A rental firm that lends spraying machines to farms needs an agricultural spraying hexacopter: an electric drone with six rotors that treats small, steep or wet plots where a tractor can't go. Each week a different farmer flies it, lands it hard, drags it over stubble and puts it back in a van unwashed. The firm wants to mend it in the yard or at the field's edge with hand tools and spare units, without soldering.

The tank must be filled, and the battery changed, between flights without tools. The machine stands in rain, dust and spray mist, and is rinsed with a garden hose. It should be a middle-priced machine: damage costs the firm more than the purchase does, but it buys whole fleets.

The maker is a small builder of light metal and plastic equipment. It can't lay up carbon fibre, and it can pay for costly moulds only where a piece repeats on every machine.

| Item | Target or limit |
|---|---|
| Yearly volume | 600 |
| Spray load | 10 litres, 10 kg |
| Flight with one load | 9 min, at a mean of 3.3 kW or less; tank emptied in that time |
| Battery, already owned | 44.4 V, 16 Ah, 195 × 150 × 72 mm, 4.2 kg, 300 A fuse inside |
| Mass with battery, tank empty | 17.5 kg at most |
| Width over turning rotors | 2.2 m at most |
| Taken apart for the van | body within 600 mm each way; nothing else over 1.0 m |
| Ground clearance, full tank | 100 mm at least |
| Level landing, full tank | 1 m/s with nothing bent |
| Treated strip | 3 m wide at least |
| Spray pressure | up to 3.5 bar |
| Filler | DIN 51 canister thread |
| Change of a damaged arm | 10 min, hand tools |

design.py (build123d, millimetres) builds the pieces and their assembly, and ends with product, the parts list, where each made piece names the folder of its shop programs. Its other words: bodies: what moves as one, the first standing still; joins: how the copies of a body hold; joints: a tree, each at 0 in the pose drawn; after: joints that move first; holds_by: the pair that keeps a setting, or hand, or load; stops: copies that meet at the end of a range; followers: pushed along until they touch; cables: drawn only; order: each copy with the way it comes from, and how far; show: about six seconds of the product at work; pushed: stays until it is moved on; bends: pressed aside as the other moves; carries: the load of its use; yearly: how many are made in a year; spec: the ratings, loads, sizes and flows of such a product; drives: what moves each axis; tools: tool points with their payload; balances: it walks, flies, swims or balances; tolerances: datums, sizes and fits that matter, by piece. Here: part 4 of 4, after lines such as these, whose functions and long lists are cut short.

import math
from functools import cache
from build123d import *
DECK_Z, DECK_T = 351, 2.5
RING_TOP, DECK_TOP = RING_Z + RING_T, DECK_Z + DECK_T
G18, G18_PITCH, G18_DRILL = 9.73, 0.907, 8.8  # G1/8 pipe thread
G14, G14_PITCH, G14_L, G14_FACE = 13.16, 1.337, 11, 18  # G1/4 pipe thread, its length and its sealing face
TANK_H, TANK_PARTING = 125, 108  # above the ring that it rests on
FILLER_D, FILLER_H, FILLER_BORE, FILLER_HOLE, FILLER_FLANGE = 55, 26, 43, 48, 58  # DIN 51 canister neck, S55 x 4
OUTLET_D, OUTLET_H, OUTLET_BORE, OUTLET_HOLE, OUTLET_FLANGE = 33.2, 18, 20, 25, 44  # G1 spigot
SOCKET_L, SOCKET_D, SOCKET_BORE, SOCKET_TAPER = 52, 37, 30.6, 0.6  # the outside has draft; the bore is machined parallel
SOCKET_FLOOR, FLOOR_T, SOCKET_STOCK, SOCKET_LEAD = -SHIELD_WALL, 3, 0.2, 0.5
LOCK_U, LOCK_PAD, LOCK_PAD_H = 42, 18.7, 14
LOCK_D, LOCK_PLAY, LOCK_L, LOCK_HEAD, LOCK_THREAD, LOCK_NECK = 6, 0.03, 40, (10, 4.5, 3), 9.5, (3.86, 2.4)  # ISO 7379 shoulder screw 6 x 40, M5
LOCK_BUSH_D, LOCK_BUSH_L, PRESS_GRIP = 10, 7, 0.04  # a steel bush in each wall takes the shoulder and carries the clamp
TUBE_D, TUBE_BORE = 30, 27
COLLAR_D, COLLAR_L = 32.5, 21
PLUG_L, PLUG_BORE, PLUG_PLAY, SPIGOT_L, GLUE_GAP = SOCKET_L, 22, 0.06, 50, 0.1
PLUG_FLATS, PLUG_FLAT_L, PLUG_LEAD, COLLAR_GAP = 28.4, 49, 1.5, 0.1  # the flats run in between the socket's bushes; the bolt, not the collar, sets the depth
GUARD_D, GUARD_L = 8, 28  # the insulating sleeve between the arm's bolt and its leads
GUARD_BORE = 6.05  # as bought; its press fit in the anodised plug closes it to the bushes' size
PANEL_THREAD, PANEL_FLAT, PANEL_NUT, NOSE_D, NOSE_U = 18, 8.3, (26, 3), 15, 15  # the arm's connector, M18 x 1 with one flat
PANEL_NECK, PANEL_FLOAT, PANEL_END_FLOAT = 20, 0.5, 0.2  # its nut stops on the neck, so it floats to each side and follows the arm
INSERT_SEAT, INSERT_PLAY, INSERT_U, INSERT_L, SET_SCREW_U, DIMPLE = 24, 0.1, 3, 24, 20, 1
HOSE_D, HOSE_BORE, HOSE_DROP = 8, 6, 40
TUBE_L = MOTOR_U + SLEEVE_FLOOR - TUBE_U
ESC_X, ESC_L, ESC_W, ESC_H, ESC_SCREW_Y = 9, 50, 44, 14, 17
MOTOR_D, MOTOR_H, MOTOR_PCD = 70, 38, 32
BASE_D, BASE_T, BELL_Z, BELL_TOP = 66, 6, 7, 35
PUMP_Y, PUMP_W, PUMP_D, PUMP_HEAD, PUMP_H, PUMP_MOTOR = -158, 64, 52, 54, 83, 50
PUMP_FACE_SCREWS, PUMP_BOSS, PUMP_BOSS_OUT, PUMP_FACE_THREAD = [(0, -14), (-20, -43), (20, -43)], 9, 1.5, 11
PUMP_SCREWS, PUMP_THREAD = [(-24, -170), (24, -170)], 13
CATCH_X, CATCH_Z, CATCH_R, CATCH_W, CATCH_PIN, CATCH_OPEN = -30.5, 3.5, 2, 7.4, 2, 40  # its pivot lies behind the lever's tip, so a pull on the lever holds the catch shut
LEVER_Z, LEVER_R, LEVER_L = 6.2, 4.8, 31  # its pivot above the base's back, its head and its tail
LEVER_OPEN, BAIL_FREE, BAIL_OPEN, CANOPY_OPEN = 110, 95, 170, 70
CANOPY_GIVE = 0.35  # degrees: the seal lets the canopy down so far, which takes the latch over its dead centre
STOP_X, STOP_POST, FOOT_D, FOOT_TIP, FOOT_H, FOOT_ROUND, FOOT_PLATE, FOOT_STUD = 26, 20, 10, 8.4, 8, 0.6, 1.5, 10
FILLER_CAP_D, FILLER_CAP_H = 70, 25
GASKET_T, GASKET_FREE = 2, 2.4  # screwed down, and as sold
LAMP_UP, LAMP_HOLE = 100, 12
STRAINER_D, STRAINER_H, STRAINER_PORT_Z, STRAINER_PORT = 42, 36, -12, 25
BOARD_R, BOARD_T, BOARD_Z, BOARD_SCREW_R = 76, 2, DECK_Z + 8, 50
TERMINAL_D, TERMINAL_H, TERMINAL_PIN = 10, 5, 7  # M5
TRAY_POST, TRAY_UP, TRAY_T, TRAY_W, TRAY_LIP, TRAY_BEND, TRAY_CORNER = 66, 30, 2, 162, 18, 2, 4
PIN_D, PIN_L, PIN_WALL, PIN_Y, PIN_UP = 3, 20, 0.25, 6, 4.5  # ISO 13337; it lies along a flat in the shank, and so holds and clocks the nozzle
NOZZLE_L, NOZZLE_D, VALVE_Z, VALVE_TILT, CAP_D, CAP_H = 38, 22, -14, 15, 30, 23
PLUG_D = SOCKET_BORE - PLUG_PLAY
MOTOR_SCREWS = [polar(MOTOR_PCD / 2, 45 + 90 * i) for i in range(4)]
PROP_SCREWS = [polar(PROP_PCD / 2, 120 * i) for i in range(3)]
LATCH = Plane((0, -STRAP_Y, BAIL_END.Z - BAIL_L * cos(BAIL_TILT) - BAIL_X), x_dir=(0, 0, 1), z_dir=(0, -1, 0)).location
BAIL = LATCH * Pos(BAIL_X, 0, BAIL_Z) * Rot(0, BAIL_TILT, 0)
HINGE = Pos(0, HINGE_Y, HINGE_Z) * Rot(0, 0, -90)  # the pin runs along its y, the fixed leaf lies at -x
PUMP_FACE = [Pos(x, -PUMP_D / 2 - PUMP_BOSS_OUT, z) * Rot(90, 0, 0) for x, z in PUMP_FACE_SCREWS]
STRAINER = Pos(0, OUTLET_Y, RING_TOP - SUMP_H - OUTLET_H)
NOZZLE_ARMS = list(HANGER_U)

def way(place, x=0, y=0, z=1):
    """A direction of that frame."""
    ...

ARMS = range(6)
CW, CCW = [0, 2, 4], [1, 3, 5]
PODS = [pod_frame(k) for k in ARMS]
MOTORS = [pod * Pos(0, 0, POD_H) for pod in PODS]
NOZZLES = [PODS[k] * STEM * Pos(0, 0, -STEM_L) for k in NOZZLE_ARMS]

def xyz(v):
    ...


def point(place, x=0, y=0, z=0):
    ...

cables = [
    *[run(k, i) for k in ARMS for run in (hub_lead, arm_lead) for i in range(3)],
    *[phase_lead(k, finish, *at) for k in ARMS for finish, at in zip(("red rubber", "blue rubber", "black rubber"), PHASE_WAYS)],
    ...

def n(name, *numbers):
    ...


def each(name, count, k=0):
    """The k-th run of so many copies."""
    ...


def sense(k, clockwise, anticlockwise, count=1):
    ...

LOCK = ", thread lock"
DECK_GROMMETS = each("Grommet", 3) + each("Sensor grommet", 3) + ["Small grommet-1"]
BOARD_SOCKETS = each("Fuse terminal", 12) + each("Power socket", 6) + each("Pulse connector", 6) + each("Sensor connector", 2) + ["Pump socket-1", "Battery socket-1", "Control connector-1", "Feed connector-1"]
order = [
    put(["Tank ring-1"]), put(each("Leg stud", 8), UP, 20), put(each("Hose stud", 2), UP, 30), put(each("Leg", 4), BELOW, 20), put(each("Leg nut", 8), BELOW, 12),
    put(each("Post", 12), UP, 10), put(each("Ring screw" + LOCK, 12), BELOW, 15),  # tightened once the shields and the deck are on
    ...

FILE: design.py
# ---------------------------------------------------------------- pieces
def made(folder, material, finish, threads=()):
    return {"folder": folder, "material": material, "finish": finish, **({"threads": list(threads)} if threads else {})}


def bought(name, material, finish, grams, threads=(), **more):
    return {"bought": name, "material": material, "finish": finish, "grams": grams, **({"threads": list(threads)} if threads else {}), **more}


def standard(name, finish="stainless steel"):
    return {"bought": name, "material": "stainless steel 304", "finish": finish}


def thread(d, pitch, start, end, male=False):
    return {"male": male, "d": d, "pitch": pitch, "from": list(start), "to": list(end)}


ALLOY, SHEET, LEG_ALLOY, NYLON = "aluminium 6061-T6", "aluminium 5052-H32", "aluminium 7075-T6", "PA6-GF30"
BLACK, DARK = "black anodised", "blackened steel"
MOTOR = "brushless outrunner motor 6215, 180 KV, 12S, 1800 W, sensorless"
NOZZLE = "anti-drip spray nozzle with keyed plug-in shank 14 x 10.5, self-aligning quick cap and 110-015 flat-fan tip"
FITTING_NAME = "push-in check fitting G1/8 with captive O-ring, 8 mm tube, straight, 10 bar"
LATCH_NAME = "toggle latch 55 x 18 with spring safety catch, wire bail, stainless, 300 N"
HINGE_NAME = "torque hinge 40 x 40, left, 1.2 N m, for M4"
STOP_NAME = "rubber foot with stud 10 x 8, M4 x 10, 4 kg"
PUMP_NAME = "brushless diaphragm pump 44.4 V 60 W, 5 L/min, 3.5 bar, with controller, IP67"
PROP_NAME = "carbon fibre propeller 23 x 7.5, {}, one piece with a solid hub, bore 5, 3 holes on a 14 circle, balanced, 6500 rpm"
HOSE_NAME = "polyurethane hose 8 x 6, white, 10 bar"
pieces = {
    "Canopy": made("canopy", "ASA", "#f9c916 plastic"),
    "Shelf": made("shelf", SHEET, "aluminium"),
    "Tank": made("tank", "HDPE", "#e9e7df plastic"),
    "Deck": made("deck", ALLOY, BLACK),
    "Tank ring": made("tank_ring", ALLOY, BLACK),
    "Post": made("post", ALLOY, "aluminium"),
    "Socket shield": made("socket_shield", NYLON, "#1d1e1e plastic"),
    "Blue tab": made("tab", "ASA", "#0a7fd0 plastic"),
    "Orange tab": made("tab", "ASA", "#f0602a plastic"),
    "Leg": made("leg", LEG_ALLOY, "#1f201c paint"),
    "Nose strap": made("nose_strap", SHEET, BLACK),
    "Battery tray": made("battery_tray", SHEET, BLACK),
    "Hinge backing": made("hinge_backing", SHEET, BLACK),
    "Blue root plug": made("root_plug", ALLOY, "#0a7fd0 anodised"),
    "Orange root plug": made("root_plug", ALLOY, "#f0602a anodised"),
    "Hose hanger": made("hose_hanger", "PA6", "white plastic"),
    "Motor pod": made("motor_pod", "aluminium A380", "#1c1d1c paint"),
    "Pod cover": made("pod_cover", SHEET, BLACK),
    "Nozzle pod cover": made("nozzle_pod_cover", SHEET, BLACK),
    "Propeller seat": made("propeller_seat", ALLOY, "aluminium"),
    "Bright propeller plate": made("propeller_plate", ALLOY, "aluminium"),
    "Black propeller plate": made("propeller_plate", ALLOY, BLACK),
    "Nozzle stem": made("nozzle_stem", "acetal (POM)", "black plastic"),
    "Power board": made("power_board", "FR4", "green"),
    **{name: made("foam_pad", "foam", "black foam") for name in ("Tank pad", "Battery pad", "Damping pad")},
    "Arm tube": bought(f"carbon fibre tube {TUBE_D} x {TUBE_BORE}, {TUBE_L} long, roll-wrapped, gloss, cut and drilled to order", "carbon fibre", "#171717 plastic", 86),
    "Propeller CW": bought(PROP_NAME.format("clockwise"), "carbon fibre", "#26272a plastic", 85),
    "Propeller CCW": bought(PROP_NAME.format("anticlockwise"), "carbon fibre", "#26272a plastic", 85),
    "Bolt sleeve": bought(f"ground glass-epoxy insulating bush {GUARD_BORE} H8 x {GUARD_D} x {GUARD_L}, press fit", "glass-epoxy laminate", "#c9c58f plastic", 1.2),
    "Socket bush": bought(f"compression limiter {LOCK_D} H8 x {LOCK_BUSH_D} x {LOCK_BUSH_L}, straight-knurled, press fit, stainless", "stainless steel 303", "stainless steel", 2.8),
    "Arm bolt": bought(f"shoulder screw {LOCK_D} x {LOCK_L}, M5, ISO 7379, stainless A2", "stainless steel 304", "stainless steel", 12.7,
                       [thread(5, 0.8, (0, 0, -LOCK_L - LOCK_NECK[1]), (0, 0, -LOCK_L - LOCK_THREAD), True)]),
    "Arm receptacle": bought("blind-mate panel receptacle M18 x 1, float mount 0.5 mm, 2 x 45 A and 2 signal contacts, keyed, potted right-angle boot, IP67", "PBT-GF30 V0", "black plastic", 21,
                             [thread(PANEL_THREAD, 1, (SOCKET_FLOOR + PANEL_END_FLOAT, 0, 0), (1, 0, 0), True)]),
    "Receptacle nut": bought(f"slotted panel nut M18 x 1, outside {PANEL_NUT[0]}", "brass", "nickel", 6.6, [thread(PANEL_THREAD, 1, (0, 0, 0), (0, 0, PANEL_NUT[1]))]),
    "Arm connector": bought(f"blind-mate connector insert for a {INSERT_SEAT} bore, 2 x 45 A and 2 signal contacts, keyed, potted, IP67", "PBT-GF30 V0", "black plastic", 16),
    "Supply plug": bought("overmoulded round cable plug, 15 mm, 2 x 45 A and 2 signal contacts, keyed, snap-in, IP67", "PA6 V0", "black plastic", 10),
    "Phase plug": bought("overmoulded round cable plug, 13 mm, 3 x 45 A, keyed, snap-in, IP67", "PA6 V0", "black plastic", 8),
    "Motor base": bought(MOTOR, "aluminium 7075", BLACK, 45, [thread(4, 0.7, (x, y, 0), (x, y, BASE_T)) for x, y in MOTOR_SCREWS]),
    "Motor stator": bought(MOTOR, "electrical steel", "#4c6b2f paint", 95),
    "Motor windings": bought(MOTOR, "copper", "copper", 70),
    "Motor bearing": bought(MOTOR, "bearing steel", "steel", 5),
    "Motor bell": bought(MOTOR, "aluminium and steel", BLACK, 85, [thread(3, 0.5, (x, y, MOTOR_H), (x, y, MOTOR_H - 7)) for x, y in PROP_SCREWS]),
    "Motor magnets": bought(MOTOR, "neodymium", "nickel", 36),
    "Motor controller": bought("speed controller ESC 80 A, 6 to 14S, field-oriented, input limited to 40 A, potted, keyed IP67 sockets for supply and phases", "aluminium", BLACK, 72, [thread(3, 0.5, (0, y, 0), (0, y, 7)) for y in (-ESC_SCREW_Y, ESC_SCREW_Y)]),
    "Pump": bought(PUMP_NAME, "PA6-GF30", "#1d1e1e plastic", 385, [*[thread(4, 0.7, (x, y - PUMP_Y, 0), (x, y - PUMP_Y, -PUMP_THREAD)) for x, y in PUMP_SCREWS],
                                                                    *[thread(4, 0.7, xyz(p.position), xyz(point(p, z=-PUMP_FACE_THREAD))) for p in PUMP_FACE]]),
    "Pump head screw": bought(PUMP_NAME, "stainless steel 304", "stainless steel", 1.2, [thread(4, 0.7, (0, 0, 0), (0, 0, 1 - PUMP_FACE_THREAD), True)]),
    "Filler neck": bought("spin-weld filler neck DIN 51 for a 48 mm hole", "HDPE", "#e9e7df plastic", 23, [thread(FILLER_D, 4, (0, 0, FILLER_H), (0, 0, 4), True)]),
    "Outlet spigot": bought("spin-weld spigot G1 for a 25 mm hole", "HDPE", "#e9e7df plastic", 12, [thread(OUTLET_D, 2.309, (0, 0, OUTLET_H), (0, 0, 4), True)]),
    "Filler cap": bought("vented canister cap DIN 51", "PP", "black plastic", 28, [thread(FILLER_D, 4, (0, 0, GASKET_T), (0, 0, GASKET_T + 3 - FILLER_CAP_H))]),
    "Filler gasket": bought("flat gasket 55 x 43 x 2.4, FKM", "rubber FKM", "black rubber", 3.5),
    "Outlet gasket": bought("flat gasket G1, 33 x 22 x 2.4, FKM", "rubber FKM", "black rubber", 2),
    "Port gasket": bought("flat gasket G1/4, 18 x 13.2 x 2.4, FKM", "rubber FKM", "black rubber", 0.5),
    "Strainer": bought("tank outlet strainer with G1 union nut, 50 mesh, G1/4 port", "PP", "black plastic", 34, [thread(OUTLET_D, 2.309, (0, 0, 12), (0, 0, -GASKET_T)), thread(G14, G14_PITCH, (0, -STRAINER_PORT, STRAINER_PORT_Z), (0, G14_L - STRAINER_PORT, STRAINER_PORT_Z))]),
    "Flow meter": bought("turbine flow sensor 3.5 to 5 V, 0.3 to 6 L/min, G1/4, 8 mm push-in", "acetal (POM)", "black plastic", 26, [thread(G14, G14_PITCH, (0, 0, 0), (0, 0, -G14_L), True)]),
    "Level switch": bought("optical level sensor 3.3 to 5 V in a rubber grommet for a 14 mm hole", "rubber FKM", "black rubber", 8),
    "Y-piece": bought("push-in Y-piece, 8 mm tube, with fixing eye", "PBT", "black plastic", 14),
    "Hose clip": bought("nylon P-clip 8 mm, 10 wide, M4, black", "PA6", "black plastic", 0.75, flexible=True),
    "Hose fitting": bought(FITTING_NAME, "brass", "#d9c98a brass", 32, [thread(G18, G18_PITCH, (0, 0, 0), (0, 0, -6), True)]),
    "Fitting collar": bought(FITTING_NAME, "acetal (POM)", "#1c3f9a plastic", 1),
    "Bleed plug": bought("knurled bleed plug G1/8 with captive FKM O-ring, 10 bar", "PP", "black plastic", 2.5, [thread(G18, G18_PITCH, (0, 0, 0), (0, 0, -6), True)]),
    "Nozzle body": bought(NOZZLE, "PP", "black plastic", 26),
    "Nozzle O-ring": {"bought": "ORING 8x1.5", "material": "rubber FKM", "finish": "black rubber"},
    "Nozzle pin": bought(f"slotted spring pin ISO 13337 {PIN_D} x {PIN_L}, light duty, stainless", "stainless spring steel 301", "stainless steel", 0.33, flexible=True),
    "Nozzle cap": bought(NOZZLE, "PP", "#0a9a68 plastic", 7),
    "Nozzle tip": bought(NOZZLE, "acetal (POM)", "#0a9a68 plastic", 2),
    **{f"{name} hose": bought(HOSE_NAME, "TPU", "#e4e4e0 rubber", grams, tube=HOSE_D, flexible=True) for name, grams in (("Suction", 3), ("Feed", 4), ("Right", 15), ("Left", 28))},
    "Latch base": bought(LATCH_NAME, "stainless steel 304", "stainless steel", 4.8),
    "Latch catch": bought(LATCH_NAME, "stainless steel 304", "stainless steel", 2),
    "Latch lever": bought(LATCH_NAME, "stainless steel 304", "stainless steel", 4.9),
    "Latch bail": bought(LATCH_NAME, "stainless steel 304", "stainless steel", 1.8),
    "Latch keeper": bought("catch plate for toggle latch 55, 18 wide, stainless, 400 N", "stainless steel 304", "stainless steel", 2),
    "Hinge fixed leaf": bought(HINGE_NAME, "zinc die-cast", "black paint", 32.5),
    "Hinge moving leaf": bought(HINGE_NAME, "zinc die-cast", "black paint", 26.6),
    "Hinge pin": bought(HINGE_NAME, "stainless steel 303", "stainless steel", 6),
    "Stop plate": bought(STOP_NAME, "zinc steel", "zinc steel", 1.4, [thread(4, 0.7, (0, 0, 0), (0, 0, FOOT_STUD), True)]),
    "Stop rubber": bought(STOP_NAME, "rubber", "black rubber", 0.5),
    "Stop spacer": bought("aluminium round spacer M4 x 20, threaded, outside 8", "aluminium", "aluminium", 2, [thread(4, 0.7, (0, 0, 0), (0, 0, STOP_POST))]),
    "Rim seal": bought("self-adhesive EPDM foam strip 6 x 6", "foam", "black foam", 6),
    "Tray buffer": bought("self-adhesive EPDM foam strip 12 x 6, 130 long", "foam", "black foam", 1.3),
    "Side buffer": bought("self-adhesive EPDM foam strip 12 x 6, 38 long", "foam", "black foam", 0.4),
    "Battery": bought("lithium polymer battery 12S, 44.4 V, 16 Ah, 20C, in a hard case with 300 A fuse, protection board and thermistor", "lithium polymer cells", "#2b2d33 plastic", 4200),
    "Battery strap": bought("hook-and-loop battery strap 25 x 650 with buckle", "fabric", "#b02018 fabric", 18, flexible=True),
    "Flight controller": bought("flight controller 5 V with gyroscopes, accelerometers and barometer", "PC-ABS", "#303236 plastic", 40),
    "Radio receiver": bought("radio receiver and telemetry link 2.4 GHz, 5 V", "PC-ABS", "#303236 plastic", 24),
    "Satellite receiver": bought("GNSS receiver, 5 V", "PC-ABS", "white plastic", 42),
    "Compass": bought("three-axis compass module 5 V, potted, IP67, self-adhesive", "PC-ABS", "black plastic", 11),
    "Compass tie": bought("cable tie 3.6 x 200, nylon, 180 N, UV-stabilised", "PA6", "black plastic", 0.7, flexible=True),
    "Aerial": bought("whip aerial 2.4 GHz, 195 long, on an SMA bulkhead", "TPU", "black plastic", 20, [thread(6.35, 0.706, (0, 0, 0), (0, 0, DECK_T + 5), True)]),
    "Aerial nut": bought("SMA bulkhead nut 1/4-36", "brass", "nickel", 0.4, [thread(6.35, 0.706, (0, 0, 0), (0, 0, 2))]),
    "Status lamp": bought("RGB LED panel lamp 5 V, 12 mm, with driver", "PC", "clear", 4, [thread(LAMP_HOLE, 0.75, (0, 0, 0), (0, 0, -12), True)]),
    "Lamp nut": bought("panel nut M12 x 0.75, nylon", "PA6", "black plastic", 0.3, [thread(LAMP_HOLE, 0.75, (0, 0, 0), (0, 0, 3))]),
    "Power socket": bought("XT90 board connector, right angle, 45 A continuous", "PA6 V0", "#e8b616 plastic", 9),
    "Power plug": bought("XT90 cable plug, 45 A continuous", "PA6 V0", "#e8b616 plastic", 8),
    "Pump socket": bought("XT60I board connector, right angle, 30 A, with signal pin", "PA6 V0", "#e8b616 plastic", 4),
    "Pump plug": bought("XT60I cable plug, 30 A, with signal pin", "PA6 V0", "#e8b616 plastic", 4),
    "Battery socket": bought("anti-spark battery connector for a board, upright, two 7 mm pins, two screw ears, 250 A", "PA6 V0", "black plastic", 42),
    "Battery plug": bought("anti-spark battery cable plug, two poles, for 6 AWG, 250 A", "PA6 V0", "black plastic", 58),
    "Motor fuse": bought("bolt-down strip fuse 50 A, 58 V DC, blows within 15 s at 100 A, for M5, holes 30 apart", "PA6 V0", "#b02018 plastic", 6),
    "Fuse terminal": bought("solder-in board terminal M5, 10 x 5, 100 A", "brass", "nickel", 2.8, [thread(5, 0.8, (0, 0, TERMINAL_H), (0, 0, -BOARD_T))]),
    "Pulse connector": bought("JST PH header with plug, 2 pins, side entry", "PA6 V0", "white plastic", 0.4),
    "Control plug": bought("JST GH plug, 14 pins", "PA6 V0", "white plastic", 0.5),
    "Port plug": bought("JST GH plug, 6 pins", "PA6 V0", "white plastic", 0.2),
    "Control connector": bought("JST PH header with plug, 14 pins, side entry", "PA6 V0", "white plastic", 1.6),
    "Feed connector": bought("JST PH header with plug, 6 pins, side entry", "PA6 V0", "white plastic", 0.8),
    "Sensor connector": bought("JST PH header with plug, 3 pins, side entry", "PA6 V0", "white plastic", 0.5),
    "Grommet": bought("split sealing grommet for a 25 mm hole, 3 leads, 2.5 mm panel, IP65", "rubber EPDM", "black rubber", 4, flexible=True),
    "Sensor grommet": bought("split sealing grommet for a 25 mm hole, 4 leads, 2.5 mm panel, IP65", "rubber EPDM", "black rubber", 4, flexible=True),
    "Small grommet": bought("split sealing grommet for an 18 mm hole, one 4.5 mm lead, 2.5 mm panel, IP65", "rubber EPDM", "black rubber", 2.3, flexible=True),
    "Pod grommet": bought("split sealing grommet for a 14 mm hole, three 3.4 mm leads, 3.5 mm panel, IP65", "rubber EPDM", "black rubber", 1.4, flexible=True),
    "Ring grommet": bought("split snap-in cable bush for an 18 mm hole, bore 14, 5 mm panel", "rubber EPDM", "black rubber", 1.8, flexible=True),
    "Lead clip": bought("self-adhesive cable clip 16 x 16, nylon", "PA6", "black plastic", 0.6),
    "Tray spacer": bought("aluminium round spacer M4 x 30, threaded, outside 8", "aluminium", "aluminium", 3.1, [thread(4, 0.7, (0, 0, 0), (0, 0, TRAY_UP))]),
    "Hose spacer": bought("aluminium round spacer M4 x 10, plain, outside 8", "aluminium", "aluminium", 1),
    **{name + LOCK: standard(size, DARK) for name, size in (
        ("Ring screw", "ISO7380 M4x12"), ("Deck screw", "ISO7380 M4x12"), ("Pump screw", "ISO7380 M4x16"), ("Lower strap screw", "ISO7380 M4x10"), ("Upper strap screw", "ISO7380 M4x8"),
        ("Tray screw", "ISO7380 M4x8"), ("Key screw", "ISO7380 M4x8"), ("Root key screw", "ISO7380 M3x5"),
        ("Motor screw", "ISO4762 M4x8"), ("Cover screw", "ISO7380 M3x8"), ("Controller screw", "ISO7380 M3x8"), ("Propeller screw", "ISO4762 M3x25"), ("Stem screw", "ISO7380 M4x8"))},
    **{name + LOCK: standard(size) for name, size in (
        ("Latch screw", "ISO7380 M3x6"), ("Board screw", "ISO7380 M3x6"), ("Fuse screw", "ISO4762 M5x8"), ("Socket screw", "ISO7380 M3x10"), ("Hinge screw", "ISO10642 M4x10"), ("Connector screw", "ISO4026 M3x4"))},
    "Shelf screw": standard("ISO7380 M4x8", DARK),
    "Shelf spring washer": standard("DIN137 M4", DARK),
    **{name: standard(size) for name, size in (
        ("Stem standoff", "STANDOFF M4x8"), ("Stem washer", "ISO7089 M4"), ("Arm nut", "ISO7040 M5"), ("Leg stud", "STUD M5x16"), ("Leg nut", "ISO7040 M5"), ("Hose stud", "STUD M4x25"), ("Hose nut", "ISO10511 M4"), ("Tray stud", "STUD M4x10"),
        ("Board standoff", "STANDOFF M3x8"), ("Strap nut", "CLINCH M4"), ("Shelf nut", "CLINCH M4"), ("Latch nut", "CLINCH M3"), ("Hinge nut", "CLINCH M4"),
        ("Stop stud", "STUD M4x10"), ("Leaf screw", "ISO10642 M4x16"), ("Leaf nut", "ISO10511 M4"), ("Canopy screw", "ISO7380 M3x8"), ("Canopy washer", "ISO7089 M3"), ("Canopy nut", "ISO10511 M3"))},
}


def joined(copies, others, how):
    return [[copy, other, how] for copy in copies for other in others]


joins = [
    *joined(each("Leg stud", 8) + each("Hose stud", 2), ["Tank ring-1"], "press"),
    *joined(each("Tray stud", 4) + each("Stop stud", 2) + each("Board standoff", 6) + each("Hinge nut", 2), ["Deck-1"], "press"),
    *joined(each("Strap nut", 4) + each("Latch nut", 2), ["Nose strap-1"], "press"),
    *joined(each("Shelf nut", 4), ["Shelf-1"], "press"),
    *joined(DECK_GROMMETS, ["Deck-1"], "snap"), *joined(each("Ring grommet", 4), ["Tank ring-1"], "snap"),
    *[[f"Lead clip-{i}", on, "glue"] for i, on in enumerate(("Deck-1", "Leg-3", "Hinge backing-1", "Shelf-1"), 1)],
    ["Compass-1", "Leg-3", "glue"], *joined(["Compass tie-1"], ["Compass-1", "Leg-3"], "tie"),
    *joined(each("Tank pad", 3) + n("Damping pad", 1, 2) + ["Rim seal-1"], ["Deck-1"], "glue"),
    *joined(each("Battery pad", 4) + each("Tray buffer", 2) + each("Side buffer", 2), ["Battery tray-1"], "glue"),
    *joined(["Damping pad-3"], ["Shelf-1", "Satellite receiver-1"], "glue"), ["Flight controller-1", "Damping pad-1", "glue"], ["Radio receiver-1", "Damping pad-2", "glue"],
    *joined(each("Battery strap", 2), ["Battery-1", "Battery tray-1"], "tie"),  # drawn tight through a buckle and shut by hook and loop
    *joined(BOARD_SOCKETS, ["Power board-1"], "solder"),
    # Their sprung contacts hold the plugs, and a hand pulls them
    *[[f"Power plug-{k + 1}", f"Power socket-{k + 1}", "press"] for k in ARMS], ["Pump plug-1", "Pump socket-1", "press"], ["Battery plug-1", "Battery socket-1", "press"],
    *joined(each("Port plug", 4) + ["Control plug-1"], ["Flight controller-1"], "press"),
    *[[f"{name} plug-{k + 1}", f"Motor controller-{k + 1}", "press"] for k in ARMS for name in ("Supply", "Phase")],
    ["Level switch-1", "Tank-1", "press"], *joined(["Filler neck-1", "Outlet spigot-1"], ["Tank-1"], "weld"),  # a barbed rubber grommet; two spin welds
    *[join for k in ARMS for join in joined(sense(k, "Blue tab", "Orange tab", 2), n("Socket shield", k + 1), "glue") + joined(sense(k, "Blue root plug", "Orange root plug"), n("Arm tube", k + 1), "glue")],
    *[join for k in ARMS for join in joined(each("Socket bush", 2, k), n("Socket shield", k + 1), "press") + joined(n("Bolt sleeve", k + 1), sense(k, "Blue root plug", "Orange root plug"), "press")],
    *[[f"Pod grommet-{k + 1}", f"Motor pod-{k + 1}", "snap"] for k in ARMS],
    *[join for j in (0, 1) for join in joined(each("Stem standoff", 2, j), n("Nozzle pod cover", j + 1), "press") + joined(n("Nozzle pin", j + 1), n("Nozzle stem", j + 1), "press")],
    *[[f"Motor pod-{k + 1}", f"Arm tube-{k + 1}", "glue"] for k in ARMS],
    *[join for j, k in enumerate(NOZZLE_ARMS) for join in joined(each("Hose hanger", 2, j), n("Arm tube", k + 1), "glue")],
    # The toothed collet of each push-in port holds its hose, and lets go when its ring is pushed
    *joined(["Suction hose-1"], ["Flow meter-1", "Pump-1"], "press"), *joined(["Feed hose-1"], ["Pump-1", "Y-piece-1"], "press"),
    *joined(["Right hose-1"], ["Y-piece-1", "Hose fitting-1"], "press"), *joined(["Left hose-1"], ["Y-piece-1", "Hose fitting-2"], "press"),
]

HOVER_TURNS = [(-1 if k in CW else 1) * 360 for k in ARMS]
product = {
    "name": "Agricultural spraying hexacopter drone, 10 litres",
    "yearly": 600,
    "pieces": pieces,
    "bodies": {
        "frame": ["Tank ring-1"],
        **{f"rotor {k + 1}": [f"Motor bell-{k + 1}", f"Motor magnets-{k + 1}", f"Propeller seat-{k + 1}", *sense(k, "Propeller CW", "Propeller CCW"),
                              *sense(k, "Bright propeller plate", "Black propeller plate"), *each("Propeller screw" + LOCK, 3, k)] for k in ARMS},
        "canopy": ["Canopy-1", "Hinge moving leaf-1", "Hinge backing-1", "Latch keeper-1", "Shelf-1", "Satellite receiver-1", "Damping pad-3", "Status lamp-1", "Lamp nut-1", *n("Lead clip", 3, 4),
                   *[copy for name in ("Leaf screw", "Leaf nut", "Canopy screw", "Canopy washer", "Canopy nut") for copy in each(name, 2)],
                   *[copy for name in ("Shelf nut", "Shelf spring washer", "Shelf screw") for copy in each(name, 4)]],
        "latch lever": ["Latch lever-1"],
        "latch catch": ["Latch catch-1"],
        "latch bail": ["Latch bail-1"],
    },
    "joins": joins,
    "joints": [
        *[{"name": f"rotor {k + 1}", "type": "hinge", "on": "frame", "moves": f"rotor {k + 1}", "at": xyz(point(MOTORS[k], z=MOTOR_H / 2)), "axis": xyz(way(MOTORS[k]))} for k in ARMS],
        {"name": "catch", "type": "hinge", "on": "frame", "moves": "latch catch", "at": xyz(point(LATCH, CATCH_X, 0, CATCH_Z)), "axis": [1, 0, 0], "range": [0, CATCH_OPEN], "holds_by": ["Latch catch-1", "Latch base-1"]},  # by its spring
        {"name": "latch", "type": "hinge", "on": "frame", "moves": "latch lever", "at": xyz(point(LATCH, z=LEVER_Z)), "axis": [-1, 0, 0], "range": [0, LEVER_OPEN], "after": {"catch": CATCH_OPEN}, "holds_by": ["Latch bail-1", "Latch keeper-1"]},
        {"name": "bail", "type": "hinge", "on": "latch lever", "moves": "latch bail", "at": xyz(BAIL.position), "axis": [1, 0, 0], "range": [0, BAIL_OPEN], "after": {"catch": CATCH_OPEN, "latch": LEVER_OPEN}, "holds_by": "hand"},
        {"name": "canopy", "type": "hinge", "on": "frame", "moves": "canopy", "at": xyz(HINGE.position), "axis": [-1, 0, 0], "range": [-CANOPY_GIVE, CANOPY_OPEN],
         "after": {"catch": CATCH_OPEN, "latch": LEVER_OPEN, "bail": BAIL_OPEN}, "holds_by": ["Hinge fixed leaf-1", "Hinge moving leaf-1"]},
    ],
    "stops": [{"joint": "canopy", "at": CANOPY_OPEN, "between": ["Canopy-1", "Stop rubber-1"]}],
    "bends": [["Rim seal-1", "Canopy-1"]],
    "followers": [{"joint": "bail", "between": ["Latch bail-1", "Latch keeper-1", *each("Canopy screw", 2)], "pushed": True},  # unhooked, it rides over the keeper's screws
                  {"joint": "canopy", "between": ["Latch keeper-1", "Latch bail-1"], "pushed": True}],
    "drives": [{"joint": f"rotor {k + 1}", "by": [f"Motor stator-{k + 1}", f"Motor magnets-{k + 1}"], "rated": 1.6, "peak": 2.6, "speed": 5000 * 6, "brake": False} for k in ARMS],
    "tools": [{"on": "Tank-1", "at": [0, 0, RING_TOP + TANK_H / 2 - 10], "payload_kg": 10}],  # the payload is the liquid in the tank
    "balances": True,  # it flies
    "carries": [{"on": ["Tank-1"], "newtons": 100}],
    # The arm's bolt passes the bushes and the plug's sleeve at once: 0.06 of room against 0.05 of offset at worst
    "tolerances": {
        "Socket shield": {"general": "ISO 2768-mK", "datums": [[SOCKET_L / 2, 0, SOCKET_BORE / 2], [SOCKET_L, 0, SOCKET_BORE / 2 + 1.5]],
                          "features": [{"at": [LOCK_U, side * (LOCK_PAD - 1), LOCK_BUSH_D / 2], "size": "H8", "position": 0.05} for side in (1, -1)]},
        **{name: {"general": "ISO 2768-mK", "datums": [[-PLUG_D / 2, 0, -PLUG_L / 2], [0, COLLAR_D / 2 - 0.5, COLLAR_GAP], [0, PLUG_FLATS / 2, -PLUG_L / 2]],
                  "features": [{"at": [GUARD_D / 2, PLUG_FLATS / 2 - 1, LOCK_U - SOCKET_L], "size": "H7", "position": 0.05}]} for name in ("Blue root plug", "Orange root plug")},
    },
    "cables": cables,
    "order": order,
    "show": [
        *[{"move": move, "seconds": seconds} for move, seconds in (
            ({"catch": CATCH_OPEN}, 0.2), ({"latch": LEVER_OPEN, "bail": BAIL_FREE}, 0.3), ({"bail": BAIL_OPEN}, 0.3), ({"canopy": CANOPY_OPEN}, 0.7), ({"canopy": 0}, 0.7), ({"bail": BAIL_FREE}, 0.3), ({"latch": 0, "bail": 0}, 0.3),
            ({"catch": 0}, 0.2))],
        {"move": {f"rotor {k + 1}": HOVER_TURNS[k] for k in ARMS}, "seconds": 1},
        {"move": {f"rotor {k + 1}": 9 * HOVER_TURNS[k] for k in ARMS}, "seconds": 3, "steady": True},
    ],
    "spec": {
        "grams": 15000,
        "volts": 44.4, "watts": 3300, "run_hours": 0.15, "use": "outdoor",
        "flows": [{"of": "water", "bar": 3.5, "in": xyz(STRAINER.position), "out": xyz(point(nozzle, z=-NOZZLE_L - 8)), "bore": 4} for nozzle in NOZZLES],
        "loads": [{"on": "Motor pod-1", "newtons": 82, "way": xyz(way(PODS[0])), "at": xyz(MOTORS[0].position)}],  # a third of the take-off weight, on one of six like arms
    },
}
